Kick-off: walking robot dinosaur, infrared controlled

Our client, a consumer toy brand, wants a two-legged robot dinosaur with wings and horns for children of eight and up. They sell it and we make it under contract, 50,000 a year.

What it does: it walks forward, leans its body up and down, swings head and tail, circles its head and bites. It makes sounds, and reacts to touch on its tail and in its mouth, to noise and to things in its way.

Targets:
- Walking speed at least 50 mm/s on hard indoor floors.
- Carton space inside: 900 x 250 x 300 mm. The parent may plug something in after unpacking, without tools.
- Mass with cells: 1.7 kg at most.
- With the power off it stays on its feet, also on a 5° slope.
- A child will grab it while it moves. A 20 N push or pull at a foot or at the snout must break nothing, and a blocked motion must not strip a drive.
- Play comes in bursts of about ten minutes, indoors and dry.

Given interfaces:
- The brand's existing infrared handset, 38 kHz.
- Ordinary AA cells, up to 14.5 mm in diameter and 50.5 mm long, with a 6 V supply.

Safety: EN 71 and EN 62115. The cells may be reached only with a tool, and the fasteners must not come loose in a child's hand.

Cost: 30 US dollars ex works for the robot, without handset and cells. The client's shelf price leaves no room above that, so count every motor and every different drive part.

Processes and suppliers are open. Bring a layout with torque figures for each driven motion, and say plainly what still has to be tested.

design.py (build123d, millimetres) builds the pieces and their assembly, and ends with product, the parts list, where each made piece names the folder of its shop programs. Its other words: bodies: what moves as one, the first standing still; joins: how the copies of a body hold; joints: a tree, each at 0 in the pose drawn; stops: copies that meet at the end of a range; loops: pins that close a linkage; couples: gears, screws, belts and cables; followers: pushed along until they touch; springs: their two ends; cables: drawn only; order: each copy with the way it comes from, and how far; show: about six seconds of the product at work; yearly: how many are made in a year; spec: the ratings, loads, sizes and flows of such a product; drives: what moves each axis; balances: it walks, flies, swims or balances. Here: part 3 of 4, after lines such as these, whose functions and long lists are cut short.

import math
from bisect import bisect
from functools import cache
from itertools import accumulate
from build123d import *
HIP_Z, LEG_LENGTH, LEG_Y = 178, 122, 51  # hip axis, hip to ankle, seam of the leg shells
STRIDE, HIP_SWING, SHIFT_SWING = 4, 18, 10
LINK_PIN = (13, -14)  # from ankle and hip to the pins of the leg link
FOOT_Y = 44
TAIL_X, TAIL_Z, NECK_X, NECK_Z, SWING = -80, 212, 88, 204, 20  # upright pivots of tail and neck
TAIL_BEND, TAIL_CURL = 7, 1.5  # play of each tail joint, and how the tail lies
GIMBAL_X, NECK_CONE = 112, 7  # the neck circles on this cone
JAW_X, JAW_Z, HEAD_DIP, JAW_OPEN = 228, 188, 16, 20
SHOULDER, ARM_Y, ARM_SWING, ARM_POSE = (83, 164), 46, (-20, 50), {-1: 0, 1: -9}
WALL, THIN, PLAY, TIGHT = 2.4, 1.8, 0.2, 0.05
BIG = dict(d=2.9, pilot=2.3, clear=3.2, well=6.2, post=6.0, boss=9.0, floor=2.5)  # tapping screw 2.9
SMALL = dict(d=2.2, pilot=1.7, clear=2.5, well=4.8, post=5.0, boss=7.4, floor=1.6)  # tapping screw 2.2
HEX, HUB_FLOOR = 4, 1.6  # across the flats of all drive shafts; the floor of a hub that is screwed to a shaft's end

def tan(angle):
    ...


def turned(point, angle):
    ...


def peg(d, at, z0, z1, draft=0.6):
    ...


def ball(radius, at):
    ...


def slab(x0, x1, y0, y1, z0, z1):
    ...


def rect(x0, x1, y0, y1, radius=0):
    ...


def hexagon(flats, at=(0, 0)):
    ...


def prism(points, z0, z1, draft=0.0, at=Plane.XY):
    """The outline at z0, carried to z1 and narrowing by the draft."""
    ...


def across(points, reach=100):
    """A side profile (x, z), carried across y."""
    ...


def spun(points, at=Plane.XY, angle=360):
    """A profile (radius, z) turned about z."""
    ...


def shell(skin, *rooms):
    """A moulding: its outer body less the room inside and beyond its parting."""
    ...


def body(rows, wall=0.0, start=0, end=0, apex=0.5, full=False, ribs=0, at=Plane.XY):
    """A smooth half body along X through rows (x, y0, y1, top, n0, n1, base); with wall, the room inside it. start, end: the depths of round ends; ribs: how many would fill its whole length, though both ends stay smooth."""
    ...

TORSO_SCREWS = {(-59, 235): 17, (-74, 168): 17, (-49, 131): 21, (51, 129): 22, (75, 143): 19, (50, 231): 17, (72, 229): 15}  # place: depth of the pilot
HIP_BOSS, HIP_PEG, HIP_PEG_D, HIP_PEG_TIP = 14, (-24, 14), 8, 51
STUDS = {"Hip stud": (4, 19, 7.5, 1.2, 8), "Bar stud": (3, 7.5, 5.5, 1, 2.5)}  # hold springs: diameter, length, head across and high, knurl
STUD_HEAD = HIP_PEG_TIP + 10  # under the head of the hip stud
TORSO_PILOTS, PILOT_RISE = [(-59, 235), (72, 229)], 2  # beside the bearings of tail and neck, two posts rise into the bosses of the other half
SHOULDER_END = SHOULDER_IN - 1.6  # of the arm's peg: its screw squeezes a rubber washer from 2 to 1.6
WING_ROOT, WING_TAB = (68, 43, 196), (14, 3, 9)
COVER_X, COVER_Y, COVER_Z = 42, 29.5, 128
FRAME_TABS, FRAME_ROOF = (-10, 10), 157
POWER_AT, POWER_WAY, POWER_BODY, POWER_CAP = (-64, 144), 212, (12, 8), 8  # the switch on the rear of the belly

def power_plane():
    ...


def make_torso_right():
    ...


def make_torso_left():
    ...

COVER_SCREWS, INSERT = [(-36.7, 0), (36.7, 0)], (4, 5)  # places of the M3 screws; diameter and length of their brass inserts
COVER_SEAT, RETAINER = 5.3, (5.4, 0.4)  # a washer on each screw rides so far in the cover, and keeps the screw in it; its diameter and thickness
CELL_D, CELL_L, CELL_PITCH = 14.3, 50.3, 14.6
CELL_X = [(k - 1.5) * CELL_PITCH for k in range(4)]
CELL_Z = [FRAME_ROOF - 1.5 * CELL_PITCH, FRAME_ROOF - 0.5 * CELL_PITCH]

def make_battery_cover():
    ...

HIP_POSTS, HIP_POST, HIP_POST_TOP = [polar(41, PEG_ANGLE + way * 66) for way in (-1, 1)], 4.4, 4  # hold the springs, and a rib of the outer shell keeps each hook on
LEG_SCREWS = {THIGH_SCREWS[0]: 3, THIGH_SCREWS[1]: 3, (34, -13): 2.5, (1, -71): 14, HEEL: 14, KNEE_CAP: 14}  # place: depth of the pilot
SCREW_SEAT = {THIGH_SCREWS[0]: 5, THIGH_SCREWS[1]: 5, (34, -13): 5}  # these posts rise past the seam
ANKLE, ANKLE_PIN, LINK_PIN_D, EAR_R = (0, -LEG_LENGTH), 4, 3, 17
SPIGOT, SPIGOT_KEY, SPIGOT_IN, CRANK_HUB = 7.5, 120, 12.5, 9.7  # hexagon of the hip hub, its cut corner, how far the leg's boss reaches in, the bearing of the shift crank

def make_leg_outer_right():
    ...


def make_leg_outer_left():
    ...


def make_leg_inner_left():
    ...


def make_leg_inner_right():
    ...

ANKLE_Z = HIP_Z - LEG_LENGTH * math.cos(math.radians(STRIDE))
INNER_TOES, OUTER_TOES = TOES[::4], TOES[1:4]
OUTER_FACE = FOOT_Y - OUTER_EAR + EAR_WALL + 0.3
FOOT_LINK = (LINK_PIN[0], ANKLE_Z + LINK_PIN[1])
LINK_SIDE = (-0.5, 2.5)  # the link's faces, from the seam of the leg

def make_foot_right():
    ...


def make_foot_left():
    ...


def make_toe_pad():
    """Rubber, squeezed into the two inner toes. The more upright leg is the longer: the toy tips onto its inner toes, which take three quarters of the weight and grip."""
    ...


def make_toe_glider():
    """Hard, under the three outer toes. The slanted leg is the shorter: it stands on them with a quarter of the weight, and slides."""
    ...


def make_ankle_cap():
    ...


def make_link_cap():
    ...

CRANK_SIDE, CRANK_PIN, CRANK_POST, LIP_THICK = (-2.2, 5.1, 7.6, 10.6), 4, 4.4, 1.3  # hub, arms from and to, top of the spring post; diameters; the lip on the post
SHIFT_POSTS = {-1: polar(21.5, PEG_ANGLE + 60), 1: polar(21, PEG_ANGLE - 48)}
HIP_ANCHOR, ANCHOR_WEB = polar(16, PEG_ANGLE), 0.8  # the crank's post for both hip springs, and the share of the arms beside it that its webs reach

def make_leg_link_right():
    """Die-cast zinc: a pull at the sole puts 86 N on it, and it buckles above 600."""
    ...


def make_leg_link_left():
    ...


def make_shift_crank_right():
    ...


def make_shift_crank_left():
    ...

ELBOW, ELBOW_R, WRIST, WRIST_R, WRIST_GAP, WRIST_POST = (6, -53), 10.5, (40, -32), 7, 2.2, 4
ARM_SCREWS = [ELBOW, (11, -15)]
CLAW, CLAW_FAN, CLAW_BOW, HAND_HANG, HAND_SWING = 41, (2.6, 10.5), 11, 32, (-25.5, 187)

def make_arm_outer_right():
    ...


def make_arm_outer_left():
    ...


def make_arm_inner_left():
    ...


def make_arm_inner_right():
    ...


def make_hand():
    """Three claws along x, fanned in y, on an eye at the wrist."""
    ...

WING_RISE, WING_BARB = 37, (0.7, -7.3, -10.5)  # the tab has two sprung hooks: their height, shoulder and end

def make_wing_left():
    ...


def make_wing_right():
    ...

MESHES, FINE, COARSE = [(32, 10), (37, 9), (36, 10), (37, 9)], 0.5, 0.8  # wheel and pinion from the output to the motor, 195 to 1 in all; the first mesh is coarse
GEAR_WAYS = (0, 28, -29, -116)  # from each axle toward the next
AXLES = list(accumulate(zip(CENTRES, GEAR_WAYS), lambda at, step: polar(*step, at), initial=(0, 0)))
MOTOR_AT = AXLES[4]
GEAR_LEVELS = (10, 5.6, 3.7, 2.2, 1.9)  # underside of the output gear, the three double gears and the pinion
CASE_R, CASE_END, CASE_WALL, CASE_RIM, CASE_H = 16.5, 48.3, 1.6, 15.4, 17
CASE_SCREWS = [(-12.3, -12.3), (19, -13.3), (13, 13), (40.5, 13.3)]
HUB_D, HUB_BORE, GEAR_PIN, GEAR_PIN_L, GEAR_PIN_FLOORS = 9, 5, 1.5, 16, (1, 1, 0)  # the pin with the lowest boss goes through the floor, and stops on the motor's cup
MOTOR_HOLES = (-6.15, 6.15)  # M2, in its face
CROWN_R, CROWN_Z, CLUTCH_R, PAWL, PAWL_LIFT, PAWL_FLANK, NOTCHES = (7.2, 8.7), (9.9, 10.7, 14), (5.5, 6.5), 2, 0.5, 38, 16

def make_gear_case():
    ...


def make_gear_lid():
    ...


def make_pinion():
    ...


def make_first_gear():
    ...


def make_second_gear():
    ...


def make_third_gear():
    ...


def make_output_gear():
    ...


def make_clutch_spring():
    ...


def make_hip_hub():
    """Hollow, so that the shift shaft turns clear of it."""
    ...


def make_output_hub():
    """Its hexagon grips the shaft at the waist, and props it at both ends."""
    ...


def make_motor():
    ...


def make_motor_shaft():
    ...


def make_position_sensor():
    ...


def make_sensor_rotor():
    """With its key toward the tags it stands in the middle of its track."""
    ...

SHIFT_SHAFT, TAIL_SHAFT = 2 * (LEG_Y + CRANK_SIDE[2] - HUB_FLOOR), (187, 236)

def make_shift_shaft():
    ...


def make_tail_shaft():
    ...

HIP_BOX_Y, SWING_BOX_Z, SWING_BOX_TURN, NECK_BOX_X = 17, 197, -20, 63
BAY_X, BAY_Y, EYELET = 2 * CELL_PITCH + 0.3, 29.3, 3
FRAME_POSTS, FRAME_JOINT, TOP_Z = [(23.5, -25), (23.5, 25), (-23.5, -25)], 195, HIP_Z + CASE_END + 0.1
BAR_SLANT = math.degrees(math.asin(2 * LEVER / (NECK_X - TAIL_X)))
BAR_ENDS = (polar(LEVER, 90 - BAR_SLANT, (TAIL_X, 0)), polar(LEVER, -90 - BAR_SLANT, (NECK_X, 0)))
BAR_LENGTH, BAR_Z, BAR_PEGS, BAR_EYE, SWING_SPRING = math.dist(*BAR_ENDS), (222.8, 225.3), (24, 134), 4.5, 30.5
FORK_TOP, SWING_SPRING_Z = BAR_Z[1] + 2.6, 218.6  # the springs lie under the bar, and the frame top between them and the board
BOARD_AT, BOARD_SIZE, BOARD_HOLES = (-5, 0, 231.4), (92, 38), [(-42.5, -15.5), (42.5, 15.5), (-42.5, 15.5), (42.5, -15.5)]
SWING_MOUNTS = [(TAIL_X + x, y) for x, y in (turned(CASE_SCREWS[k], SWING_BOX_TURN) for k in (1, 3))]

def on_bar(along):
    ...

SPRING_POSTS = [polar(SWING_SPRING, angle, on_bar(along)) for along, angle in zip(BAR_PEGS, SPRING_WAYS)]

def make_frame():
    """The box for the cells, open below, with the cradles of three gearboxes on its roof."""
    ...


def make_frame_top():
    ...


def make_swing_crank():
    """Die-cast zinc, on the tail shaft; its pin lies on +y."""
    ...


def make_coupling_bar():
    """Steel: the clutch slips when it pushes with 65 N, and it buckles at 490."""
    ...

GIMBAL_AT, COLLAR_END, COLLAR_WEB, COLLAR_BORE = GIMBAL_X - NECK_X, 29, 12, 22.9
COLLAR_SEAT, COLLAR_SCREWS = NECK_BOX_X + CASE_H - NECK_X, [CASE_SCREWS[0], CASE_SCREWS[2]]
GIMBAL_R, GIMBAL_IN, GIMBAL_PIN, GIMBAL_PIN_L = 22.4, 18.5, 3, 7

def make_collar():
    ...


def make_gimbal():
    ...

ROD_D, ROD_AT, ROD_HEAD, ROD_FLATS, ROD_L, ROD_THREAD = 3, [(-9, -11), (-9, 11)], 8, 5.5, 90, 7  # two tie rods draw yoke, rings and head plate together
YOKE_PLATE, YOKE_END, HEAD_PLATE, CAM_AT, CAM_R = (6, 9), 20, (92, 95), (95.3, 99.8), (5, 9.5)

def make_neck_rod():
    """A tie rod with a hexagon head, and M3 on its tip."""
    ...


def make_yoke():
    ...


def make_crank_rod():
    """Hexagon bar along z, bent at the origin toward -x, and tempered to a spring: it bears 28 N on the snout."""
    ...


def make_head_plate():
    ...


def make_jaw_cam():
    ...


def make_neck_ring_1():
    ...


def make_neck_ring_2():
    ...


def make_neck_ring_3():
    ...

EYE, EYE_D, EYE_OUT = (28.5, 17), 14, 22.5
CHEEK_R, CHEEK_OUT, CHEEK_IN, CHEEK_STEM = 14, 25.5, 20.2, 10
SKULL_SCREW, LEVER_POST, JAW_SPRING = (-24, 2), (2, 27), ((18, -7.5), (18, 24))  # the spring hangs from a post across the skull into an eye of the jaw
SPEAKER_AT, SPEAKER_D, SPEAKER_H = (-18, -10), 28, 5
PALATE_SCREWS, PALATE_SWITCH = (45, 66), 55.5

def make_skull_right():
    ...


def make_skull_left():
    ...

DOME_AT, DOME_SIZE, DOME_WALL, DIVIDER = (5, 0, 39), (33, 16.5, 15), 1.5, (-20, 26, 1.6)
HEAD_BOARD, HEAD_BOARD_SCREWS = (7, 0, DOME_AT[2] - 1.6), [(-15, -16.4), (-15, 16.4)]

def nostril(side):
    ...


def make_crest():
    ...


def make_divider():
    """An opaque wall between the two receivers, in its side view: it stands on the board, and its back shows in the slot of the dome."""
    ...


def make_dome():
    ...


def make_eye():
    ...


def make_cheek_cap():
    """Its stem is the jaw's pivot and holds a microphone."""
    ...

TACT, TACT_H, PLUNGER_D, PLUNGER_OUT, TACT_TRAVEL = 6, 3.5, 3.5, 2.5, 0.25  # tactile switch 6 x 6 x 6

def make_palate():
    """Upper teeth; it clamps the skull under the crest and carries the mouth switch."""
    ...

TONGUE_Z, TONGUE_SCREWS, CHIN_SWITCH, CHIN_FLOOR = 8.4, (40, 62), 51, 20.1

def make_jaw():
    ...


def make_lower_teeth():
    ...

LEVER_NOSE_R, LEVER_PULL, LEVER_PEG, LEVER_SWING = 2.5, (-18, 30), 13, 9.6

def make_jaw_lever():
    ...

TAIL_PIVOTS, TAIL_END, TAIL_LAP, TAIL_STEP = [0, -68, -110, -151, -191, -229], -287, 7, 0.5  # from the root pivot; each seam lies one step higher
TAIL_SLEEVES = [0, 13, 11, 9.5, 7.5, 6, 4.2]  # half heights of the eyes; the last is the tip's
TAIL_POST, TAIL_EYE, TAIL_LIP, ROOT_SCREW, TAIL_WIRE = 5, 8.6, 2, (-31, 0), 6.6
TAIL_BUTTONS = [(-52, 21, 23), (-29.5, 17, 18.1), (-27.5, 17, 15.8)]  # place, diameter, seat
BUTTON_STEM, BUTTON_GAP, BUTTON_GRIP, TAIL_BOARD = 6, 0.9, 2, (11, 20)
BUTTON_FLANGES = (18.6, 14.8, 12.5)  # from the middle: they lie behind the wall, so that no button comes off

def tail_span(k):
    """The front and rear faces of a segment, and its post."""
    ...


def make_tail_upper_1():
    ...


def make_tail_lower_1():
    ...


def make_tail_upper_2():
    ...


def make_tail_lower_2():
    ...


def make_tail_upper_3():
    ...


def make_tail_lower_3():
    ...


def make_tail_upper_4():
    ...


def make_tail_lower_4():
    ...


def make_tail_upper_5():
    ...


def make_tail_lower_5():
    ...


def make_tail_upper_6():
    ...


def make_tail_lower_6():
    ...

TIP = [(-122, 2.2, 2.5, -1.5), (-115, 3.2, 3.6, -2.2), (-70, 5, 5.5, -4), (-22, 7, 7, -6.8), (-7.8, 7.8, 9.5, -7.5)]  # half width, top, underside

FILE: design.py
def tail_tip_body(wall=0.0):
    return body([(x, -half, half, top, 2.6, 2.6, under) for x, half, top, under in TIP[2 * bool(wall):]], wall)


def tail_tip_skin():
    with BuildPart() as skin:
        add(tail_tip_body() & prism(rect(-121.5, -TAIL_LAP - 1.4, -30, 30), -10, 40, 1))
        add([prism(rect(-11, -3, -1.6, 1.6), -9, TAIL_SLEEVES[6], 0.6), peg(TAIL_EYE, (0, 0), -9, TAIL_SLEEVES[6])])
    return skin.part


def tail_tip_room():
    with BuildPart() as room:
        add(across([(-140, -1.2), *((x, under) for x, _, _, under in TIP[1:]), (-7.4, -TAIL_SLEEVES[6]), (30, -TAIL_SLEEVES[6]), (30, -40), (-140, -40)]))
        add(body([(-100, -0.7, 0.7, 1, 2.6, 2.6, -5), (-70, -2.4, 2.4, 2.8, 2.6, 2.6, -6), (-22, -4.2, 4.2, 4.2, 2.6, 2.6, -9), (-11, -4.8, 4.8, 6, 2.6, 2.6, -9)]) & prism(rect(-99, -12, -9, 9), -12, 10, 2))
        add(peg(TAIL_POST + 0.05, (0, 0), -6, TAIL_SLEEVES[6]))
    return room.part


def make_tail_tip():
    return shell(tail_tip_skin(), tail_tip_room())


def button_reach(k):
    return TAIL_BUTTONS[k][2] + BUTTON_GAP - 0.8 - TACT_H - PLUNGER_OUT + BUTTON_GRIP


def button_bore(k):
    floor = BUTTON_GRIP - button_reach(k)
    return peg(PLUNGER_D - TIGHT, (0, 0), floor - 20, floor, 0).fuse(peg(2.6, (0, 0), floor, 0))


def button(k):
    """A cap on the plunger of a switch; its head lies on z = 0."""
    _, d, out = TAIL_BUTTONS[k]
    r, flange, reach, top = BUTTON_STEM / 2, BUTTON_FLANGES[k] - out - BUTTON_GAP, button_reach(k), 2.4 if k == 0 else 1.9
    with BuildPart() as part:
        with BuildSketch(Plane.XZ):
            with BuildLine():
                Polyline((0, top), (0, -reach), (r, -reach), (r, flange - 1.3), (r + 1, flange - 1.2), (r + 1, flange), (r, flange + 0.05), (r, 0), (d / 2, 0.12), (d / 2, 1.1))
                ThreePointArc((d / 2, 1.1), (d / 4, 0.32 + 0.7 * top), (0, top))
            make_face()
        revolve(axis=Axis.Z)
        add(button_bore(k), mode=Mode.SUBTRACT)
    return part.part


def make_tail_button_1():
    return button(0)


def make_tail_button_2():
    return button(1)


def make_tail_button_3():
    return button(2)


# ---------------------------------------------------------------- boards
def bare_board(corners, holes, d=SMALL["clear"]):
    with BuildPart() as board:
        with BuildSketch():
            Polygon(*corners, align=None)
            with Locations(*holes):
                Circle(d / 2, mode=Mode.SUBTRACT) if holes else None
        extrude(amount=1.6)
    return board.part


def corners_of(size):
    return [(x * size[0] / 2, y * size[1] / 2) for x, y in ((-1, -1), (1, -1), (1, 1), (-1, 1))]


HEAD_BOARD_EDGE = [(-26, -19), (0, -19), (24, -11), (24, 11), (0, 19), (-26, 19)]
HEAD_BOARD_HOLES = [(x - HEAD_BOARD[0], y) for x, y in HEAD_BOARD_SCREWS]


# sockets along the right (-1) and left edge of the main board, and under the head board
PLUGS = {"swing sensor": (-1, -29), "swing motor": (-1, -21.5), "supply": (-1, -10.5), "left hip motor": (-1, 0.5), "weight shift sensor": (-1, 8), "right hip sensor": (-1, 15.5), "neck crank sensor": (-1, 23),
         "neck crank motor": (-1, 30.5), "tail": (1, -29), "weight shift motor": (1, -21.5), "left hip sensor": (1, -14), "head": (1, 15.5), "right hip motor": (1, 30.5)}
HEAD_PLUGS = {"harness": (10.5, 0), "speaker": (-18, -7), "chin": (-12.5, -6), "right ear": (-12.5, -12), "left ear": (-12.5, 12), "right eye": (15.5, -8), "left eye": (15.5, 8), "palate": (15.5, 0),
              "right nostril": (20.5, -4), "left nostril": (20.5, 4)}
HEAD_SOCKET_H = 4.2  # Molex PicoBlade, upright


def make_main_board():
    return bare_board(corners_of(BOARD_SIZE), BOARD_HOLES)


def make_head_board():
    return bare_board(HEAD_BOARD_EDGE, HEAD_BOARD_HOLES)


def make_tail_board():
    return bare_board(corners_of(TAIL_BOARD), [])


# ---------------------------------------------------------------- springs
# The short and the long hip spring are one part stretched to two lengths
SPRING, BAR_SPRING, LEG_SPRING = (4.2, 0.5), (8, 1.1), (7, 1)  # outer diameter, wire
SHIFT_SPRINGS = {-1: (7.2, 1), 1: (6.6, 0.7)}
HOOKS = {"shift": (5.2, 6.7), "swing": (4, 4)}  # inside lengths: the long hook lets the coils clear the crank's arm, and the small eyes stay under the heads of stud and screw
COILS = {"hip": 23, "shift": {-1: 12, 1: 11}, "swing": 17.5, "jaw": 44}
HIP_SPRING_SIDE, SHIFT_SPRING_SIDE = 1.4, 8.7

def free_length(size, coils, hooks=None):
    """The close-wound body and two hooks, which are as wide as the coils unless their lengths are given."""
    outer, wire = size
    return (coils + 1) * wire + (sum(hooks) if hooks else 2 * (outer - 2 * wire))


def hooked(a, b, da, db):
    """The ends of a spring behind two posts of those diameters."""
    a, b = Vector(a), Vector(b)
    return a - (b - a).normalized() * da / 2, b + (b - a).normalized() * db / 2


def leg_spring(y, anchor, post, anchor_d, post_d):
    return hooked(*((x, y, HIP_Z + z) for x, z in (anchor, post)), anchor_d, post_d)


def hip_spring(side, k):
    """A pair hangs on the shift crank, which the link keeps parallel to the sole: it holds the leg upright on its foot however the body pitches."""
    return leg_spring(side * (LEG_Y + HIP_SPRING_SIDE), HIP_ANCHOR, turned(HIP_POSTS[k], -side * STRIDE), CRANK_POST, HIP_POST)


def shift_spring(side):
    """The right one pulls the crank's lower post, the left one its upper post."""
    return leg_spring(side * (LEG_Y + SHIFT_SPRING_SIDE), HIP_PEG, SHIFT_POSTS[side], STUDS["Hip stud"][0], CRANK_POST)


def swing_spring(k):
    return hooked((*SPRING_POSTS[k], SWING_SPRING_Z), (*on_bar(BAR_PEGS[k]), SWING_SPRING_Z), SMALL["d"], STUDS["Bar stud"][0])


def jaw_spring():
    return hooked(*((HEAD * Pos(*at)).position for at in JAW_SPRING[::-1]), 3, -2)


def coil(ends, size=SPRING):
    with BuildPart() as spring:
        with BuildSketch():
            Circle(size[0] / 2)
            Circle(size[0] / 2 - size[1], mode=Mode.SUBTRACT)
        extrude(amount=(Vector(ends[1]) - Vector(ends[0])).length)
    return spring.part


def make_hip_spring_short():
    return coil(hip_spring(-1, 0), LEG_SPRING)


def make_hip_spring_long():
    return coil(hip_spring(-1, 1), LEG_SPRING)


def make_shift_spring_long():
    return coil(shift_spring(-1), SHIFT_SPRINGS[-1])


def make_shift_spring_short():
    return coil(shift_spring(1), SHIFT_SPRINGS[1])


def make_swing_spring():
    return coil(swing_spring(1), BAR_SPRING)


def make_jaw_spring():
    return coil(jaw_spring())


# ---------------------------------------------------------------- pins and standard parts
def turned_part(profile):
    with BuildPart() as part:
        with BuildSketch(Plane.XZ):
            Polygon(*profile, align=None)
        revolve(axis=Axis.Z)
    return part.part


def tapping_screw(d, length):
    head, high = 1.9 * d, 0.83 * d
    with BuildPart() as screw:
        add(turned_part([(0, -length), (0.1 * d, -length), (d / 2, 0.8 * d - length), (d / 2, 0), (head / 2, 0), (head / 2, 0.58 * high), (head / 3, high), (0, high)]))
        with BuildSketch(Plane.XY.offset(high)):
            Rectangle(d, 0.22 * d)
            Rectangle(0.22 * d, d)
        extrude(amount=-0.55 * high, mode=Mode.SUBTRACT)
    return screw.part


def pan_screw(d, length):
    """ISO 7045."""
    head, high = {2: (4, 1.6), 3: (5.6, 2.4)}[d]
    with BuildPart() as screw:
        add(turned_part([(0, -length), (0.38 * d, -length), (d / 2, 0.12 * d - length), (d / 2, 0), (head / 2, 0), (head / 2, 0.45 * high), (0.29 * head, high), (0, high)]))
        with BuildSketch(Plane.XY.offset(high)):
            Rectangle(d, 0.22 * d)
            Rectangle(0.22 * d, d)
        extrude(amount=-0.55 * high, mode=Mode.SUBTRACT)
    return screw.part


def make_motor_screw():
    with BuildPart() as screw:
        add(turned_part([(0, -4), (0.8, -4), (1, -3.8), (1, -1.24), (2.24, 0), (0, 0)]))
        add(prism(hexagon(1.3), -0.8, 0), mode=Mode.SUBTRACT)
    return screw.part


def make_nut():
    with BuildPart() as nut:
        add(prism(hexagon(5.5), 0, 2.4))
        add(peg(ROD_D, (0, 0), 0, 2.4, 0), mode=Mode.SUBTRACT)
    return nut.part


def make_insert():
    d, length = INSERT
    return turned_part([(1.5, -length), (d / 2, -length), (d / 2, 0), (1.5, 0)])


def stud_profile(d, length, head, high, _):
    return [(0, -length), (0.4 * d, -length), (d / 2, 0.1 * d - length), (d / 2, 0), (head / 2, 0), (head / 2, high), (0, high)]


def make_hip_stud():
    return turned_part(stud_profile(*STUDS["Hip stud"]))


def make_bar_stud():
    return turned_part(stud_profile(*STUDS["Bar stud"]))


def make_retainer():
    d, thick = RETAINER
    return turned_part([(1.5, 0), (d / 2, 0), (d / 2, thick), (1.5, thick)])


def make_ribbon():
    """It lies round the cells; a pull on its free end lifts both rows out."""
    wall, roof, thick = BAY_X - 0.02, FRAME_ROOF - 0.01, 0.14
    end = wall + (roof - COVER_Z + 8) * tan(0.6)
    with BuildPart() as ribbon:
        add(across([(-wall, roof - 12), (-wall, roof, 2), (wall, roof, 2), (end, COVER_Z - 8), (end - thick, COVER_Z - 8), (wall - thick, roof - thick, 2 - thick), (thick - wall, roof - thick, 2 - thick), (thick - wall, roof - 12)], 5))
    return ribbon.part


PINS = {"Ankle pin": (ANKLE_PIN, 36, [(0, 3.5), (32.5, 36)]), "Link pin": (LINK_PIN_D, 14, [(0, 2.5), (11, 14)]), "Gimbal pin": (GIMBAL_PIN, GIMBAL_PIN_L, [(0, 3)]), "Bar pin": (3, 7.5, [(0, 2.3)])}  # diameter, length, knurls


def pin_profile(d, length):
    return [(0, 0), (0.4 * d, 0), (d / 2, 0.1 * d), (d / 2, length - 0.1 * d), (0.4 * d, length), (0, length)]


def dowel(d, length):
    return turned_part(pin_profile(d, length))


def make_ankle_pin():
    return dowel(*PINS["Ankle pin"][:2])


def make_link_pin():
    return dowel(*PINS["Link pin"][:2])


def make_gimbal_pin():
    return dowel(*PINS["Gimbal pin"][:2])


def make_bar_pin():
    """Brass, as the steel bar turns on it."""
    return dowel(*PINS["Bar pin"][:2])


def make_washer():
    return turned_part([(2.15, 0), (6, 0), (6, 1), (2.15, 1)])


def make_rubber_washer():
    return turned_part([(4, 0), (6, 0), (6, 2), (4, 2)])


def make_cell():
    """IEC LR6 (AA); the bay takes the largest, 14.5 x 50.5."""
    return turned_part([(0, 0), (6.75, 0), (CELL_D / 2, 0.5), (CELL_D / 2, 48.6), (6.75, 49.1), (2.55, 49.1), (2.55, CELL_L), (0, CELL_L)])


CONTACT_PIP, CONTACT_H = 1.3, 12


def contact(kinds):
    """A plate 0.5 thick behind z = 0, with a pip for each plus pole, a conical spring for each minus pole, and an eyelet behind each."""
    coil_h = 2 * (BAY_Y - 0.5) - CELL_L - CONTACT_PIP + 0.95
    with BuildPart() as plate:
        Box(len(kinds) * CELL_PITCH - 1.4, CONTACT_H, 0.5, align=(Align.CENTER, Align.CENTER, Align.MAX))
        for k, kind in enumerate(kinds):
            at = Plane(((k - (len(kinds) - 1) / 2) * CELL_PITCH, 0, 0))
            add(peg(5, (at.origin.X, 0), 0, CONTACT_PIP, 20) if kind == "+" else spun([(3.9, 0), (4.5, 0), (2.6, coil_h), (2, coil_h)], at))
            add(spun(rect(EYELET / 2 - 0.4, EYELET / 2, -3.2, -0.5), at))
    return plate.part


def make_lamp():
    with BuildPart() as lamp:
        add([peg(3.8, (0, 0), 0, 1, 0), peg(3, (0, 0), 1, 3.66, 0), ball(1.49, (0, 0, 3.66))])
        add([slab(x - 0.25, x + 0.25, -0.25, 0.25, -4, 0) for x in (-1.25, 1.25)])
    return lamp.part


def make_speaker():
    return turned_part([(0, -1.5), (12, -0.3), (12, 0), (SPEAKER_D / 2, 0), (SPEAKER_D / 2, -1.2), (11, -2.6), (6.75, -2.6), (6.75, -SPEAKER_H), (0, -SPEAKER_H)])


def make_microphone():
    return turned_part([(0, 0), (3, 0), (3, 2.7), (0, 2.7)])


def make_touch_switch():
    with BuildPart() as switch:
        Box(TACT, TACT, TACT_H, align=(Align.CENTER, Align.CENTER, Align.MIN))
        add(peg(PLUNGER_D + 0.1, (0, 0), TACT_H - 1.5 - TACT_TRAVEL, TACT_H, 0), mode=Mode.SUBTRACT)
    return switch.part


def make_touch_plunger():
    top = TACT_H + PLUNGER_OUT
    return turned_part([(0, TACT_H - 1.5), (PLUNGER_D / 2, TACT_H - 1.5), (PLUNGER_D / 2, top - 0.3), (PLUNGER_D / 2 - 0.2, top), (0, top)])


def make_power_switch():
    size, deep = POWER_BODY
    with BuildPart() as switch:
        add([slab(-size / 2, size / 2, -size / 2, size / 2, -deep, 0), *(slab(x - 0.3, x + 0.3, y - 0.8, y + 0.8, -deep - 3, -deep) for x in (-2.5, 2.5) for y in (-2.5, 2.5))])
        add(peg(4.1, (0, 0), -6, 0, 0), mode=Mode.SUBTRACT)
    return switch.part


def make_power_button():
    return turned_part([(0, -3.4), (2, -3.4), (2, 2.6), (POWER_CAP / 2, 2.6), (POWER_CAP / 2, 10), (3, 11), (0, 11.3)])


# ---------------------------------------------------------------- where things stand
SIDE = Plane.XZ.location  # x forward, y up, z to the right
SIDES = {-1: "right", 1: "left"}
HIP = Pos(0, 0, HIP_Z)
LEG_AT = {side: Pos(0, side * LEG_Y, HIP_Z) * SIDE * Rot(0, 0, -side * STRIDE) for side in SIDES}
FOOT_AT = {side: Pos(-side * LEG_LENGTH * math.sin(math.radians(STRIDE)), side * FOOT_Y, 0) for side in SIDES}
LINK_AT = {side: Pos(LINK_PIN[0], side * (LEG_Y + LINK_SIDE[0]), HIP_Z + LINK_PIN[1]) * SIDE * Rot(0, 0, -side * STRIDE) for side in SIDES}
ARM_AT = {side: Pos(SHOULDER[0], side * ARM_Y, SHOULDER[1]) * SIDE * Rot(0, 0, ARM_POSE[side]) for side in SIDES}
COLLAR = Plane((NECK_X, 0, NECK_Z), x_dir=(0, 0, -1), z_dir=(1, 0, 0)).location
CRANK = COLLAR * Pos(0, 0, GIMBAL_AT)
CARRIER = CRANK * Rot(0, -NECK_CONE, 0)
RING_AT = Pos(GIMBAL_X, 0, NECK_Z) * SIDE * Rot(0, 0, NECK_CONE)
HEAD = Pos(JAW_X, 0, JAW_Z) * SIDE * Rot(0, 0, -HEAD_DIP)
CROWN = Pos(JAW_X, 0, JAW_Z) * Rot(0, HEAD_DIP, 0)
CHIN = CROWN * Rot(180, 0, 0)
TAIL_AT = list(accumulate(zip(TAIL_PIVOTS, TAIL_PIVOTS[1:]), lambda at, x: at * Pos(x[1] - x[0], 0, TAIL_STEP) * Rot(0, 0, -TAIL_CURL), initial=Pos(TAIL_X, 0, TAIL_Z)))
POWER = SIDE * power_plane().location * Rot(0, 90, 0)
COVER = Pos(0, 0, COVER_Z) * Rot(180, 0, 0)
EMITTER_AT = {side: CROWN * nostril(side).location * Pos(0, 0, -5.9) for side in SIDES}
FLIP = Rot(180, 0, 0)

# gearbox: its place, the angle of its output gear, and which of its screws also mount it
BOXES = {"right hip": (Plane((0, -HIP_BOX_Y, HIP_Z), x_dir=(0, 0, 1), z_dir=(0, -1, 0)).location, STRIDE + SPIGOT_KEY - 90, ()),
         "left hip": (Plane((0, HIP_BOX_Y, HIP_Z), x_dir=(0, 0, 1), z_dir=(0, 1, 0)).location, STRIDE - SPIGOT_KEY + 90, ()),
         "weight shift": (Plane((0, CASE_H / 2, HIP_Z), x_dir=(-1, 0, 0), z_dir=(0, -1, 0)).location, 0, ()),
         "swing": (Pos(TAIL_X, 0, SWING_BOX_Z) * Rot(0, 0, SWING_BOX_TURN), -SWING_BOX_TURN, (1, 3)),
         "neck crank": (COLLAR * Pos(0, 0, NECK_BOX_X - NECK_X), 0, (0, 2))}


def gear_places(k):
    """The output gear (0), the three double gears and the pinion (4) of each gearbox, their teeth in mesh."""
    places = []
    for box, angle, _ in BOXES.values():
        for (wheel, pinion), way in zip(MESHES[:k], GEAR_WAYS):
            angle = way + 180 + 180 / pinion - (angle - way) * wheel / pinion
        places.append(box * Pos(*AXLES[k], GEAR_LEVELS[k] if k else 0) * Rot(0, 0, angle))
    return places


def in_boxes(*spots):
    return [box * Pos(spot) for box, _, _ in BOXES.values() for spot in spots]


def outward(side, x, y, z):
    """A place on that side of the robot, with z pointing away from its middle."""
    return Pos(x, side * y, z) * Rot(-90 * side, 0, 0)


def head_at(side, at, out):
    return HEAD * Pos(*at, -side * out) * (FLIP if side > 0 else Location())


def laid(ends):
    return Plane(Vector(ends[0]), z_dir=Vector(ends[1]) - Vector(ends[0])).location


def button_at(k, side, out):
    return TAIL_AT[k] * outward(side, TAIL_BUTTONS[k][0], out, 0)


def contact_y(z):
    return BAY_Y - 0.5 + (FRAME_ROOF - z - CONTACT_H / 2) * tan(0.6)


def cell_at(column, z):
    side = 1 if column % 2 else -1  # of its plus pole
    return outward(side, CELL_X[column], contact_y(z) - CONTACT_PIP - CELL_L, z)


def contact_at(side, x, z):
    return outward(side, x, contact_y(z), z) * Rot(0, 180, 0)


TOUCH_AT = [button_at(k, side, 0.8) for k in range(3) for side in SIDES] + [CHIN * Pos(PALATE_SWITCH, 0, 0.8 - TACT_H), CHIN * Pos(CHIN_SWITCH, 0, CHIN_FLOOR - TACT_H)]
SHORT_SCREWS = {  # tapping screws 2.2 x 6.5, by what they hold
    **{name: [box * Pos(*at, CASE_H) for k, at in enumerate(CASE_SCREWS) if k not in mounts and (mounts or k != 2)] for name, (box, _, mounts) in BOXES.items()},
    **{f"{word} leg": [LEG_AT[side] * Pos(*at, -side * (SCREW_SEAT.get(at, 0) + SMALL["floor"])) * (FLIP if side > 0 else Location()) for at in LEG_SCREWS] for side, word in SIDES.items()},
    **{f"{word} arm": [ARM_AT[side] * Pos(*at, side * SMALL["floor"]) * (FLIP if side < 0 else Location()) for at in ARM_SCREWS] for side, word in SIDES.items()},
    **{f"tail {k + 1}": [TAIL_AT[k] * FLIP * Pos(tail_span(k)[2], 0, TAIL_SLEEVES[k + 1] + PLAY - TAIL_STEP * (k < 5) + SMALL["floor"])] + [TAIL_AT[k] * FLIP * Pos(*ROOT_SCREW, SMALL["floor"])] * (k == 0) for k in range(6)},
    "main board": [Pos(BOARD_AT) * Pos(*at, 1.6) for at in BOARD_HOLES],
    "head board": [CROWN * Pos(*at, HEAD_BOARD[2]) * FLIP for at in HEAD_BOARD_SCREWS],
    "palate": [CHIN * Pos(x, 0, THIN) for x in PALATE_SCREWS],
    "swing springs": [Pos(*at, SWING_SPRING_Z - 0.6) * FLIP for at in SPRING_POSTS],
    "jaw cable": [HEAD * Pos(*LEVER_PULL, -LEVER_PEG - 0.6) * FLIP],
    "skull": [HEAD * Pos(*SKULL_SCREW, SMALL["floor"])],
    "teeth": [CROWN * Pos(x, 0, -TONGUE_Z) for x in TONGUE_SCREWS]}
LONG_SCREWS = {"swing": [Pos(*at, SWING_BOX_Z + CASE_H + SMALL["floor"]) for at in SWING_MOUNTS], "collar": [COLLAR * Pos(*at, COLLAR_SEAT + SMALL["floor"]) for at in COLLAR_SCREWS]}
BIG_SCREWS = {"torso": [outward(1, x, BIG["floor"] + PILOT_RISE * ((x, z) in TORSO_PILOTS), z) for x, z in TORSO_SCREWS], "frame": [Pos(*at, FRAME_JOINT + BIG["floor"]) for at in FRAME_POSTS],
              **{f"{word} arm": [outward(side, SHOULDER[0], SHOULDER_END - 1, SHOULDER[1]) * FLIP] for side, word in SIDES.items()}}


def copies(places, piece):
    return [place * piece for place in (sum(places.values(), []) if isinstance(places, dict) else places)]


if __name__ == "__main__":
    assembly = Compound(children=[
        Location() * make_frame(),  # Frame-1
        Location() * make_frame_top(),  # Frame top-1
        SIDE * make_torso_right(),  # Torso right-1
        SIDE * make_torso_left(),  # Torso left-1
        COVER * make_battery_cover(),  # Battery cover-1
        *copies([COVER * Pos(*at, 0) for at in COVER_SCREWS], make_insert()),  # Cover insert
        *copies([COVER * Pos(*at, COVER_SEAT + BIG["floor"]) for at in COVER_SCREWS], pan_screw(3, 12)),  # Cover screw
        *copies([COVER * Pos(*at, PLAY) for at in COVER_SCREWS], make_retainer()),  # Screw retainer
        Location() * make_ribbon(),  # Cell ribbon-1
        *copies([cell_at(k, z) for z in CELL_Z for k in range(4)], make_cell()),  # Cell
        *copies([contact_at(side, x * CELL_PITCH, z) for z in CELL_Z for side, x in ((1, -1), (1, 1), (-1, 0))], contact("+-")),  # Bridge contact
        *copies([contact_at(-1, CELL_X[0], z) for z in CELL_Z], contact("+")),  # Plus contact
        *copies([contact_at(-1, CELL_X[3], z) for z in CELL_Z], contact("-")),  # Minus contact
        POWER * make_power_switch(),  # Power switch-1
        POWER * make_power_button(),  # Power button-1
        Pos(BOARD_AT) * make_main_board(),  # Main board-1
        *copies(in_boxes((0, 0, 0)), make_gear_case()),  # Gear case
        *copies(in_boxes((0, 0, 0)), make_gear_lid()),  # Gear lid
        *copies(in_boxes((*MOTOR_AT, 0)), make_motor()),  # Motor
        *copies(in_boxes((*MOTOR_AT, 0)), make_motor_shaft()),  # Motor shaft
        *copies(in_boxes(*((MOTOR_AT[0] + x, MOTOR_AT[1], CASE_WALL) for x in MOTOR_HOLES)), make_motor_screw()),  # Motor screw
        *copies(in_boxes(*((*at, floor) for at, floor in zip(AXLES[1:4], GEAR_PIN_FLOORS))), dowel(GEAR_PIN, GEAR_PIN_L)),  # Gear pin
        *copies(gear_places(4), make_pinion()),  # Pinion
        *copies(gear_places(3), make_first_gear()),  # First gear
        *copies(gear_places(2), make_second_gear()),  # Second gear
        *copies(gear_places(1), make_third_gear()),  # Third gear
        *copies(gear_places(0)[:2], make_hip_hub()),  # Hip hub
        *copies(gear_places(0)[2:], make_output_hub()),  # Output hub
        *copies([at * Pos(0, 0, CROWN_Z[1]) for at in gear_places(0)], make_clutch_spring()),  # Clutch spring
        *copies(gear_places(0), make_output_gear()),  # Output gear
        *copies(in_boxes((0, 0, CASE_H)), make_position_sensor()),  # Position sensor
        *copies([at * Pos(0, 0, CASE_H) for at in gear_places(0)], make_sensor_rotor()),  # Sensor rotor
        HIP * SIDE * Pos(0, 0, -SHIFT_SHAFT / 2) * make_shift_shaft(),  # Shift shaft-1
        Pos(0, -LEG_Y, HIP_Z) * SIDE * make_shift_crank_right(),  # Shift crank right-1
        Pos(0, LEG_Y, HIP_Z) * SIDE * make_shift_crank_left(),  # Shift crank left-1
        *copies([*(outward(side, 0, SHIFT_SHAFT / 2 + HUB_FLOOR, HIP_Z) for side in SIDES), CARRIER * Pos(0, 0, CAM_AT[1])], pan_screw(2, 4)),  # Shaft screw
        LEG_AT[-1] * make_leg_outer_right(),  # Leg outer right-1
        LEG_AT[-1] * make_leg_inner_right(),  # Leg inner right-1
        LEG_AT[1] * make_leg_outer_left(),  # Leg outer left-1
        LEG_AT[1] * make_leg_inner_left(),  # Leg inner left-1
        LINK_AT[-1] * make_leg_link_right(),  # Leg link right-1
        LINK_AT[1] * make_leg_link_left(),  # Leg link left-1
        FOOT_AT[-1] * make_foot_right(),  # Foot right-1
        FOOT_AT[1] * make_foot_left(),  # Foot left-1
        *copies([FOOT_AT[side] * Pos(x, -side * y, 0) for side in SIDES for x, y in INNER_TOES], make_toe_pad()),  # Toe pad
        *copies([FOOT_AT[side] * Pos(x, -side * y, 0) for side in SIDES for x, y in OUTER_TOES], make_toe_glider()),  # Toe glider
        *copies([outward(side, FOOT_AT[side].position.X, OUTER_FACE - 36.1, ANKLE_Z) for side in SIDES], make_ankle_pin()),  # Ankle pin
        *copies([outward(side, FOOT_AT[side].position.X + FOOT_LINK[0], OUTER_FACE - 14.1, FOOT_LINK[1]) for side in SIDES], make_link_pin()),  # Link pin
        *copies([outward(side, FOOT_AT[side].position.X, OUTER_FACE, ANKLE_Z) for side in SIDES], make_ankle_cap()),  # Ankle cap
        *copies([outward(side, FOOT_AT[side].position.X + FOOT_LINK[0], OUTER_FACE + 0.3, FOOT_LINK[1]) for side in SIDES], make_link_cap()),  # Link cap
        *copies([laid(hip_spring(-1, 0)), laid(hip_spring(1, 1))], make_hip_spring_short()),  # Hip spring short
        *copies([laid(hip_spring(-1, 1)), laid(hip_spring(1, 0))], make_hip_spring_long()),  # Hip spring long
        laid(shift_spring(-1)) * make_shift_spring_long(),  # Shift spring long-1
        laid(shift_spring(1)) * make_shift_spring_short(),  # Shift spring short-1
        *copies([outward(side, HIP_PEG[0], STUD_HEAD, HIP_Z + HIP_PEG[1]) for side in SIDES], make_hip_stud()),  # Hip stud
        ARM_AT[-1] * make_arm_outer_right(),  # Arm outer right-1
        ARM_AT[-1] * make_arm_inner_right(),  # Arm inner right-1
        ARM_AT[1] * make_arm_outer_left(),  # Arm outer left-1
        ARM_AT[1] * make_arm_inner_left(),  # Arm inner left-1
        *copies([ARM_AT[side] * Pos(*WRIST) * Rot(-90, 0, 0) * Rot(0, 90 - HAND_HANG, 0) for side in SIDES], make_hand()),  # Hand
        *copies([outward(side, SHOULDER[0], SHOULDER_END - 1, SHOULDER[1]) for side in SIDES], make_washer()),  # Shoulder washer
        *copies([outward(side, SHOULDER[0], SHOULDER_END, SHOULDER[1]) for side in SIDES], make_rubber_washer()),  # Friction washer
        Pos(WING_ROOT[0], -WING_ROOT[1], WING_ROOT[2]) * Rot(-WING_RISE, 0, 0) * make_wing_right(),  # Wing right-1
        Pos(WING_ROOT) * Rot(WING_RISE, 0, 0) * make_wing_left(),  # Wing left-1
        Pos(TAIL_X, 0, TAIL_SHAFT[0]) * make_tail_shaft(),  # Tail shaft-1
        Pos(TAIL_X, 0, BAR_Z[0] - 4.9) * Rot(0, 0, -BAR_SLANT) * make_swing_crank(),  # Swing crank-1
        Pos(*BAR_ENDS[0], BAR_Z[0]) * Rot(0, 0, -BAR_SLANT) * make_coupling_bar(),  # Coupling bar-1
        *copies([Pos(*on_bar(along), BAR_Z[1] - STUDS["Bar stud"][1]) * FLIP for along in BAR_PEGS], make_bar_stud()),  # Bar stud
        Pos(*BAR_ENDS[1], FORK_TOP) * FLIP * make_bar_pin(),  # Bar pin-1
        *copies([laid(swing_spring(k)) for k in (0, 1)], make_swing_spring()),  # Swing spring
        TAIL_AT[0] * make_tail_upper_1(),  # Tail upper 1-1
        TAIL_AT[0] * make_tail_lower_1(),  # Tail lower 1-1
        TAIL_AT[1] * make_tail_upper_2(),  # Tail upper 2-1
        TAIL_AT[1] * make_tail_lower_2(),  # Tail lower 2-1
        TAIL_AT[2] * make_tail_upper_3(),  # Tail upper 3-1
        TAIL_AT[2] * make_tail_lower_3(),  # Tail lower 3-1
        TAIL_AT[3] * make_tail_upper_4(),  # Tail upper 4-1
        TAIL_AT[3] * make_tail_lower_4(),  # Tail lower 4-1
        TAIL_AT[4] * make_tail_upper_5(),  # Tail upper 5-1
        TAIL_AT[4] * make_tail_lower_5(),  # Tail lower 5-1
        TAIL_AT[5] * make_tail_upper_6(),  # Tail upper 6-1
        TAIL_AT[5] * make_tail_lower_6(),  # Tail lower 6-1
        TAIL_AT[5] * Pos(tail_span(5)[2], 0, 0) * make_tail_tip(),  # Tail tip-1
        *copies([button_at(0, side, TAIL_BUTTONS[0][2] + BUTTON_GAP) for side in SIDES], make_tail_button_1()),  # Tail button 1
        *copies([button_at(1, side, TAIL_BUTTONS[1][2] + BUTTON_GAP) for side in SIDES], make_tail_button_2()),  # Tail button 2
        *copies([button_at(2, side, TAIL_BUTTONS[2][2] + BUTTON_GAP) for side in SIDES], make_tail_button_3()),  # Tail button 3
        *copies([button_at(k, -1, -0.8) for k in range(3)], make_tail_board()),  # Tail board
        *copies(TOUCH_AT, make_touch_switch()),  # Touch switch
        *copies(TOUCH_AT, make_touch_plunger()),  # Touch plunger
        COLLAR * make_collar(),  # Collar-1
        CARRIER * make_gimbal(),  # Gimbal-1
        *copies([CARRIER * Rot(0, 0, angle) * Rot(0, 90, 0) * Pos(0, 0, start) for angle, start in ((180, -22), (0, -22), (90, 17.8), (270, 17.8))], make_gimbal_pin()),  # Gimbal pin
        CARRIER * make_yoke(),  # Yoke-1
        CRANK * make_crank_rod(),  # Crank rod-1
        *copies([CARRIER * Pos(*at, ROD_HEAD) * FLIP for at in ROD_AT], make_neck_rod()),  # Neck rod
        *copies([CARRIER * Pos(*at, HEAD_PLATE[1]) for at in ROD_AT], make_nut()),  # Neck nut
        RING_AT * make_neck_ring_1(),  # Neck ring 1-1
        RING_AT * make_neck_ring_2(),  # Neck ring 2-1
        RING_AT * make_neck_ring_3(),  # Neck ring 3-1
        CARRIER * make_head_plate(),  # Head plate-1
        CARRIER * make_jaw_cam(),  # Jaw cam-1
        HEAD * make_jaw_lever(),  # Jaw lever-1
        HEAD * make_skull_right(),  # Skull right-1
        HEAD * make_skull_left(),  # Skull left-1
        CROWN * make_crest(),  # Crest-1
        CROWN * Pos(DOME_AT) * make_dome(),  # Dome-1
        CROWN * Pos(DOME_AT) * Pos(0, DIVIDER[2] / 2, 0) * SIDE * make_divider(),  # Divider-1
        CROWN * Pos(HEAD_BOARD) * make_head_board(),  # Head board-1
        *copies([head_at(side, EYE, EYE_OUT) for side in SIDES], make_eye()),  # Eye
        *copies([head_at(side, EYE, EYE_OUT - 5) for side in SIDES], make_lamp()),  # Eye lamp
        *copies(EMITTER_AT.values(), make_lamp()),  # Infrared emitter
        *copies([head_at(side, (0, 0), CHEEK_OUT) for side in SIDES], make_cheek_cap()),  # Cheek cap
        *copies([head_at(side, (0, 0), CHEEK_OUT - 2.7) for side in SIDES], make_microphone()),  # Microphone
        HEAD * Pos(*SPEAKER_AT, 0) * Rot(90, 0, 0) * make_speaker(),  # Speaker-1
        CROWN * make_palate(),  # Palate-1
        CHIN * make_jaw(),  # Jaw-1
        CROWN * Pos(0, 0, -TONGUE_Z) * make_lower_teeth(),  # Lower teeth-1
        laid(jaw_spring()) * make_jaw_spring(),  # Jaw spring-1
        *copies(SHORT_SCREWS, tapping_screw(SMALL["d"], 6.5)),  # Short screw

        *copies(LONG_SCREWS, tapping_screw(SMALL["d"], 9.5)),  # Long screw
        *copies(BIG_SCREWS, tapping_screw(BIG["d"], 9.5)),  # Shell screw
    ])


# ---------------------------------------------------------------- the product
WHITE, BLACK, SILVER, ACETAL = "#f2f3f3 plastic", "#111214 plastic", "#aeb2b6 paint", "#e9e6dc plastic"
MADE = [("ABS", WHITE, ["Torso right", "Torso left", "Battery cover", "Leg outer right", "Leg inner right", "Leg outer left", "Leg inner left", "Foot right", "Foot left", "Arm outer right", "Arm inner right",
                        "Arm outer left", "Arm inner left", *(f"Tail {half} {k}" for k in range(1, 7) for half in ("upper", "lower")), "Tail button 2", "Tail button 3",
                        "Neck ring 1", "Neck ring 2", "Neck ring 3", "Skull right", "Skull left", "Jaw", "Divider"]),
        ("ABS", BLACK, ["Ankle cap", "Link cap", "Cheek cap", "Tail button 1", "Toe glider"]),
        ("ABS", "#3a3d42 plastic", ["Frame", "Frame top"]),
        ("ABS", "#c9ccd0 plastic", ["Gear case", "Gear lid"]),
        ("ABS", SILVER, ["Collar"]),
        ("PVC", SILVER, ["Crest"]),
        ("PVC", "#565c62 plastic", ["Wing right", "Wing left"]),
        ("TPE", "#24262a plastic", ["Hand"]),
        ("TPE", "#8d9094 plastic", ["Tail tip"]),
        ("PVC", WHITE, ["Palate", "Lower teeth"]),
        ("PC", "#08080c plastic", ["Dome"]),
        ("PC", "#2f4fa8 plastic", ["Eye"]),
        ("rubber", "black rubber", ["Toe pad"]),
        ("acetal (POM)", ACETAL, ["Pinion", "Second gear", "Output gear", "Hip hub", "Output hub", "Clutch spring", "Shift crank right", "Shift crank left", "Gimbal", "Jaw cam"]),
        ("PA6-GF30", WHITE, ["Jaw lever"]),
        ("zinc", "zinc", ["Swing crank", "Leg link right", "Leg link left"]),
        ("PA6", "#ddd6bd plastic", ["First gear", "Third gear", "Yoke", "Head plate"]),
        ("mild steel S235", "zinc steel", ["Shift shaft"]),
        ("steel C45", "zinc steel", ["Crank rod", "Tail shaft"]),
        ("steel DC01", "zinc steel", ["Coupling bar"]),
        ("cold-heading steel C10C", "zinc steel", ["Ankle pin", "Link pin", "Gimbal pin", "Neck rod", "Hip stud", "Bar stud"]),
        ("brass C260", "brass", ["Bar pin"]),
        ("spring steel", "steel", ["Hip spring short", "Hip spring long", "Shift spring short", "Shift spring long", "Swing spring", "Jaw spring"]),
        ("FR4", "green", ["Main board", "Head board", "Tail board"])]
MOTOR = "small brushed DC motor 260, 6 V, 9000 rpm, stall 8.5 mN m at 1.5 A, knurled shaft, with 100 nF suppression capacitor"
POSITION = "hollow-shaft rotary potentiometer (position sensor), 10 kohm, 330 degrees of track, turns without end, 18 x 3.2"
POWER_SWITCH = "latching push switch 12 x 12, 2 poles, 5 A, round cap"
TOUCH = "tactile switch 6 x 6 x 6, 1.6 N"
BOUGHT = {
    "Short screw": {"bought": "TAPPING 2.2x6.5"}, "Long screw": {"bought": "TAPPING 2.2x9.5"}, "Shell screw": {"bought": "TAPPING 2.9x9.5"},
    # the M2 screws have a nylon locking patch, and the two nuts are set with locking varnish
    "Motor screw": {"bought": "ISO10642 M2x4"}, "Shaft screw": {"bought": "ISO7045 M2x4"}, "Neck nut": {"bought": "ISO4032 M3"},
    "Cover screw": {"bought": "ISO7045 M3x12"}, "Cover insert": {"bought": "INSERT M3x5"}, "Gear pin": {"bought": "ISO2338 1.5x16"},
    "Screw retainer": {"bought": "push-on retaining washer for M3, 5.4 x 0.4", "material": "spring steel", "finish": "zinc steel", "grams": 0.05},
    "Cell ribbon": {"bought": "woven polyester ribbon, 10 wide, 105 long", "material": "fabric", "finish": "red fabric", "grams": 0.1},
    "Shoulder washer": {"bought": "large washer ISO 7093, 4.3 x 12 x 1", "material": "steel", "finish": "zinc steel", "grams": 0.8},
    "Friction washer": {"bought": "rubber washer 8 x 12 x 2", "material": "rubber", "finish": "black rubber", "grams": 0.16},
    "Cell": {"bought": "CELL AA", "grams": 23},
    "Bridge contact": {"bought": "AA battery contact with eyelets, double, pip and conical spring", "material": "spring steel", "finish": "nickel", "grams": 1.6, "flexible": True},
    "Plus contact": {"bought": "AA battery contact with eyelet, single, pip", "material": "spring steel", "finish": "nickel", "grams": 0.7},
    "Minus contact": {"bought": "AA battery contact with eyelet, single, conical spring", "material": "spring steel", "finish": "nickel", "grams": 0.9, "flexible": True},
    "Motor": {"bought": MOTOR, "material": "steel", "finish": "zinc steel", "grams": 34, "threads": [{"male": False, "d": 2, "pitch": 0.4, "from": [x, 0, 0], "to": [x, 0, -3.5]} for x in MOTOR_HOLES]},
    "Motor shaft": {"bought": MOTOR, "material": "steel", "finish": "steel", "grams": 0.3},
    "Position sensor": {"bought": POSITION, "material": "PA6", "finish": "black plastic", "grams": 0.9}, "Sensor rotor": {"bought": POSITION, "material": "acetal (POM)", "finish": "white plastic", "grams": 0.25},
    "Power switch": {"bought": POWER_SWITCH, "material": "PA6", "finish": "black plastic", "grams": 2}, "Power button": {"bought": POWER_SWITCH, "material": "acetal (POM)", "finish": WHITE, "grams": 0.6},
    "Touch switch": {"bought": TOUCH, "material": "PA6", "finish": "black plastic", "grams": 0.25}, "Touch plunger": {"bought": TOUCH, "material": "PA6", "finish": "black plastic", "grams": 0.05},
    "Eye lamp": {"bought": "LED 3", "finish": "orange"}, "Infrared emitter": {"bought": "infrared LED 3 mm, 940 nm, 50 mA", "material": "epoxy", "finish": "#303050 plastic", "grams": 0.15},
    "Speaker": {"bought": "Mylar toy loudspeaker, 28 round, 8 ohm, 0.5 W", "material": "steel", "finish": "zinc steel", "grams": 5.5},
    "Microphone": {"bought": "electret condenser microphone, 6 round, for wires", "material": "aluminium", "finish": "aluminium", "grams": 0.25}}
PIECES = {name: {"folder": name.lower().replace(" ", "_"), "material": material, "finish": finish} for material, finish, names in MADE for name in names} | BOUGHT
UP, UNDER, AHEAD, ACROSS = [0, 0, 1], [0, 0, -1], [1, 0, 0], [0, 1, 0]
HUBS = ["Hip hub-1", "Hip hub-2", "Output hub-1", "Output hub-2", "Output hub-3"]
TRAIN = ("Third gear", "Second gear", "First gear", "Pinion")


def spot(place, x=0, y=0, z=0):
    return [round(v, 4) for v in (place * Pos(x, y, z)).position]


def way(place, x=0, y=0, z=1):
    return [round(v, 6) for v in (place * Pos(x, y, z)).position - place.position]


def some(name, *numbers):
    return [f"{name}-{k}" for k in numbers]


def screws(key, name="Short screw", places=SHORT_SCREWS):
    first = sum(len(places[other]) for other in list(places)[:list(places).index(key)])
    return some(name, *range(first + 1, first + 1 + len(places[key])))


def shell_screws(key):
    return screws(key, "Shell screw", BIG_SCREWS)


def touch(n):
    return [f"Touch switch-{n}", f"Touch plunger-{n}"]


def output(n):
    """What turns with the output of a gearbox."""
    return [HUBS[n - 1], f"Clutch spring-{n}", f"Output gear-{n}", f"Sensor rotor-{n}"]


def hinge(name, on, moves, at, axis, span=None, **more):
    return {"name": name, "type": "hinge", "on": on, "moves": moves, "at": list(at), "axis": list(axis), **({"range": list(span)} if span else {}), **more}


def led(what, *moves):
    return {"put": [what], "path": [list(move) for move in moves]}


def put(what, way_in=None, travel=20):
    return {"put": [what] if isinstance(what, str) else list(what), **({"from": list(way_in), "travel": travel} if way_in else {})}


def pressed(hub, *others):
    return [[other, hub, "press"] for other in others]


def glued(seat, *others):
    return [[other, seat, "glue"] for other in others]


BODIES = {"torso": ["Frame-1"], "power button": ["Power button-1"], "bar": ["Coupling bar-1", *some("Bar stud", 1, 2)],
          "shift": ["Shift shaft-1", "Shift crank right-1", "Shift crank left-1", *some("Shaft screw", 1, 2), *output(3)],
          "collar": ["Collar-1", "Bar pin-1", "Gear case-5", "Gear lid-5", "Motor-5", "Position sensor-5", *some("Gear pin", 13, 14, 15), *some("Motor screw", 9, 10), *screws("neck crank"), *some("Long screw", 3, 4)],
          "crank": ["Crank rod-1", "Jaw cam-1", "Shaft screw-3", *output(5)], "gimbal": ["Gimbal-1", *some("Gimbal pin", 1, 2, 3, 4)],
          "head": [*(f"{name}-1" for name in ("Yoke", "Neck ring 1", "Neck ring 2", "Neck ring 3", "Head plate", "Skull right", "Skull left", "Crest", "Dome", "Divider", "Head board", "Speaker", "Palate", "Jaw spring")),
                   *(f"{name}-{k}" for name in ("Neck rod", "Neck nut", "Eye", "Eye lamp", "Infrared emitter", "Cheek cap", "Microphone") for k in (1, 2)), "Touch switch-7", *screws("head board"), *screws("palate"), *screws("skull")],
          "jaw lever": ["Jaw lever-1", *screws("jaw cable")], "jaw": ["Jaw-1", "Lower teeth-1", "Touch switch-8", *screws("teeth")]}
JOINTS = [hinge("weight shift", "torso", "shift", spot(HIP), ACROSS, (-SHIFT_SWING, SHIFT_SWING)),
          hinge("swing", "torso", "tail 1", spot(TAIL_AT[0]), UP, (-SWING, SWING)),
          hinge("bar pivot", "tail 1", "bar", (*BAR_ENDS[0], BAR_Z[0] + 1), UP),
          hinge("neck swing", "torso", "collar", spot(COLLAR), UP),
          hinge("neck crank", "collar", "crank", spot(CRANK), AHEAD),
          hinge("neck pitch", "collar", "gimbal", spot(CRANK), ACROSS),
          hinge("neck yaw", "gimbal", "head", spot(CRANK), way(CARRIER, -1, 0, 0)),
          hinge("jaw lever", "head", "jaw lever", spot(HEAD, *LEVER_POST), ACROSS, (0, LEVER_SWING)),
          hinge("jaw", "head", "jaw", spot(HEAD), ACROSS, (0, JAW_OPEN)),
          {"name": "power", "type": "slide", "on": "torso", "moves": "power button", "at": spot(POWER), "axis": way(POWER, z=-1), "range": [0, 2.6]}]
LOOPS = [{"between": ["bar", "collar"], "at": [*BAR_ENDS[1], BAR_Z[0] + 1], "axis": UP}, {"between": ["crank", "head"], "at": spot(CARRIER, z=HEAD_PLATE[0]), "axis": way(CARRIER)}]
COUPLES = [{"follows": "jaw", "drive": "jaw lever", "ratio": JAW_OPEN / LEVER_SWING, "cable": True}]  # the cable's ratio changes a little over the stroke
STOPS = [*({"joint": "weight shift", "at": side * SHIFT_SWING, "between": [f"Shift crank {word}-1", f"Hip stud-{n}"]} for n, (side, word) in enumerate(SIDES.items(), 1)),
         *({"joint": "swing", "at": -side * SWING, "between": ["Tail upper 1-1", f"Torso {word}-1"]} for side, word in SIDES.items())]
SPRINGS = [{"copy": "Jaw spring-1", "from": ["head", list(jaw_spring()[0])], "to": ["jaw", list(jaw_spring()[1])]},
           *({"copy": f"Swing spring-{k + 1}", "from": ["torso", list(swing_spring(k)[0])], "to": ["bar", list(swing_spring(k)[1])]} for k in (0, 1))]
CONTACTS = [contact for row in (1, 0) for contact in zip([*some("Bridge contact", 3 * row + 1, 3 * row + 2, 3 * row + 3), f"Plus contact-{row + 1}", f"Minus contact-{row + 1}"], (1, 1, -1, -1, -1))]
JOINS = [*pressed("Frame-1", *(copy for copy, _ in CONTACTS)),  # the eyelets are then rolled over outside the wall
         *pressed("Frame-1", *some("Cover insert", 1, 2)),  # they are melted in
         *(join for k in (1, 2) for join in pressed(f"Cover screw-{k}", f"Screw retainer-{k}")), *glued("Frame-1", "Cell ribbon-1"),
         *pressed("Shift shaft-1", "Output hub-1", "Shift crank right-1", "Shift crank left-1"), *pressed("Tail shaft-1", "Output hub-2"), *pressed("Crank rod-1", "Output hub-3", "Jaw cam-1"),
         *pressed("Coupling bar-1", *some("Bar stud", 1, 2)), *pressed("Collar-1", "Bar pin-1"), *pressed("Gimbal-1", *some("Gimbal pin", 1, 2, 3, 4)),
         *glued("Crest-1", "Dome-1", *some("Infrared emitter", 1, 2)), *pressed("Skull right-1", "Skull left-1"), *pressed("Palate-1", "Touch switch-7"), *pressed("Jaw-1", "Touch switch-8"), *pressed("Tail upper 6-1", "Tail tip-1")]
GEARBOXES, SIDE_GROUPS, LEG_STEPS, TAIL_STEPS = [], [], [], []

for n, (name, (box, _, _)) in enumerate(BOXES.items(), 1):
    out, pins, before = way(box), some("Gear pin", 3 * n - 2, 3 * n - 1, 3 * n), (name, f"Output gear-{n}")
    turn = next((joint["axis"] for joint in JOINTS if joint["name"] == name), ACROSS)
    for gear, axle, level, (wheel, pinion) in zip(TRAIN, AXLES[1:], GEAR_LEVELS[1:], MESHES):
        stage = f"{name} {gear.lower()}"
        BODIES[stage] = [f"{gear}-{n}", *some("Motor shaft", n) * (gear == "Pinion")]
        JOINTS.append(hinge(stage, "collar" if name == "neck crank" else "torso", stage, spot(box, *axle, level), turn))
        COUPLES.append({"follows": stage, "drive": before[0], "ratio": -wheel / pinion, "between": [f"{gear}-{n}", before[1]]})
        before = stage, f"{gear}-{n}"
    JOINS += [*pressed(f"Gear case-{n}", *pins), *pressed(f"Motor shaft-{n}", f"Pinion-{n}"), *glued(f"Gear lid-{n}", f"Position sensor-{n}")]
    # each gearbox is run to the middle of its sensor on the test stand; its leg, crank or tail then goes on in one way only
    GEARBOXES.append({"group": f"{name} gearbox", "steps": [
        put(f"Gear case-{n}"), put(pins, out), put([f"Motor-{n}", f"Motor shaft-{n}"], way(box, z=-1)), put(some("Motor screw", 2 * n - 1, 2 * n), out), *(put(f"{gear}-{n}", out) for gear in reversed(TRAIN)),
        *(put(copy, out, 35) for copy in output(n)[:3]), put(f"Gear lid-{n}", out, 30), put(screws(name), out), put([f"Position sensor-{n}", f"Sensor rotor-{n}"], out)]})
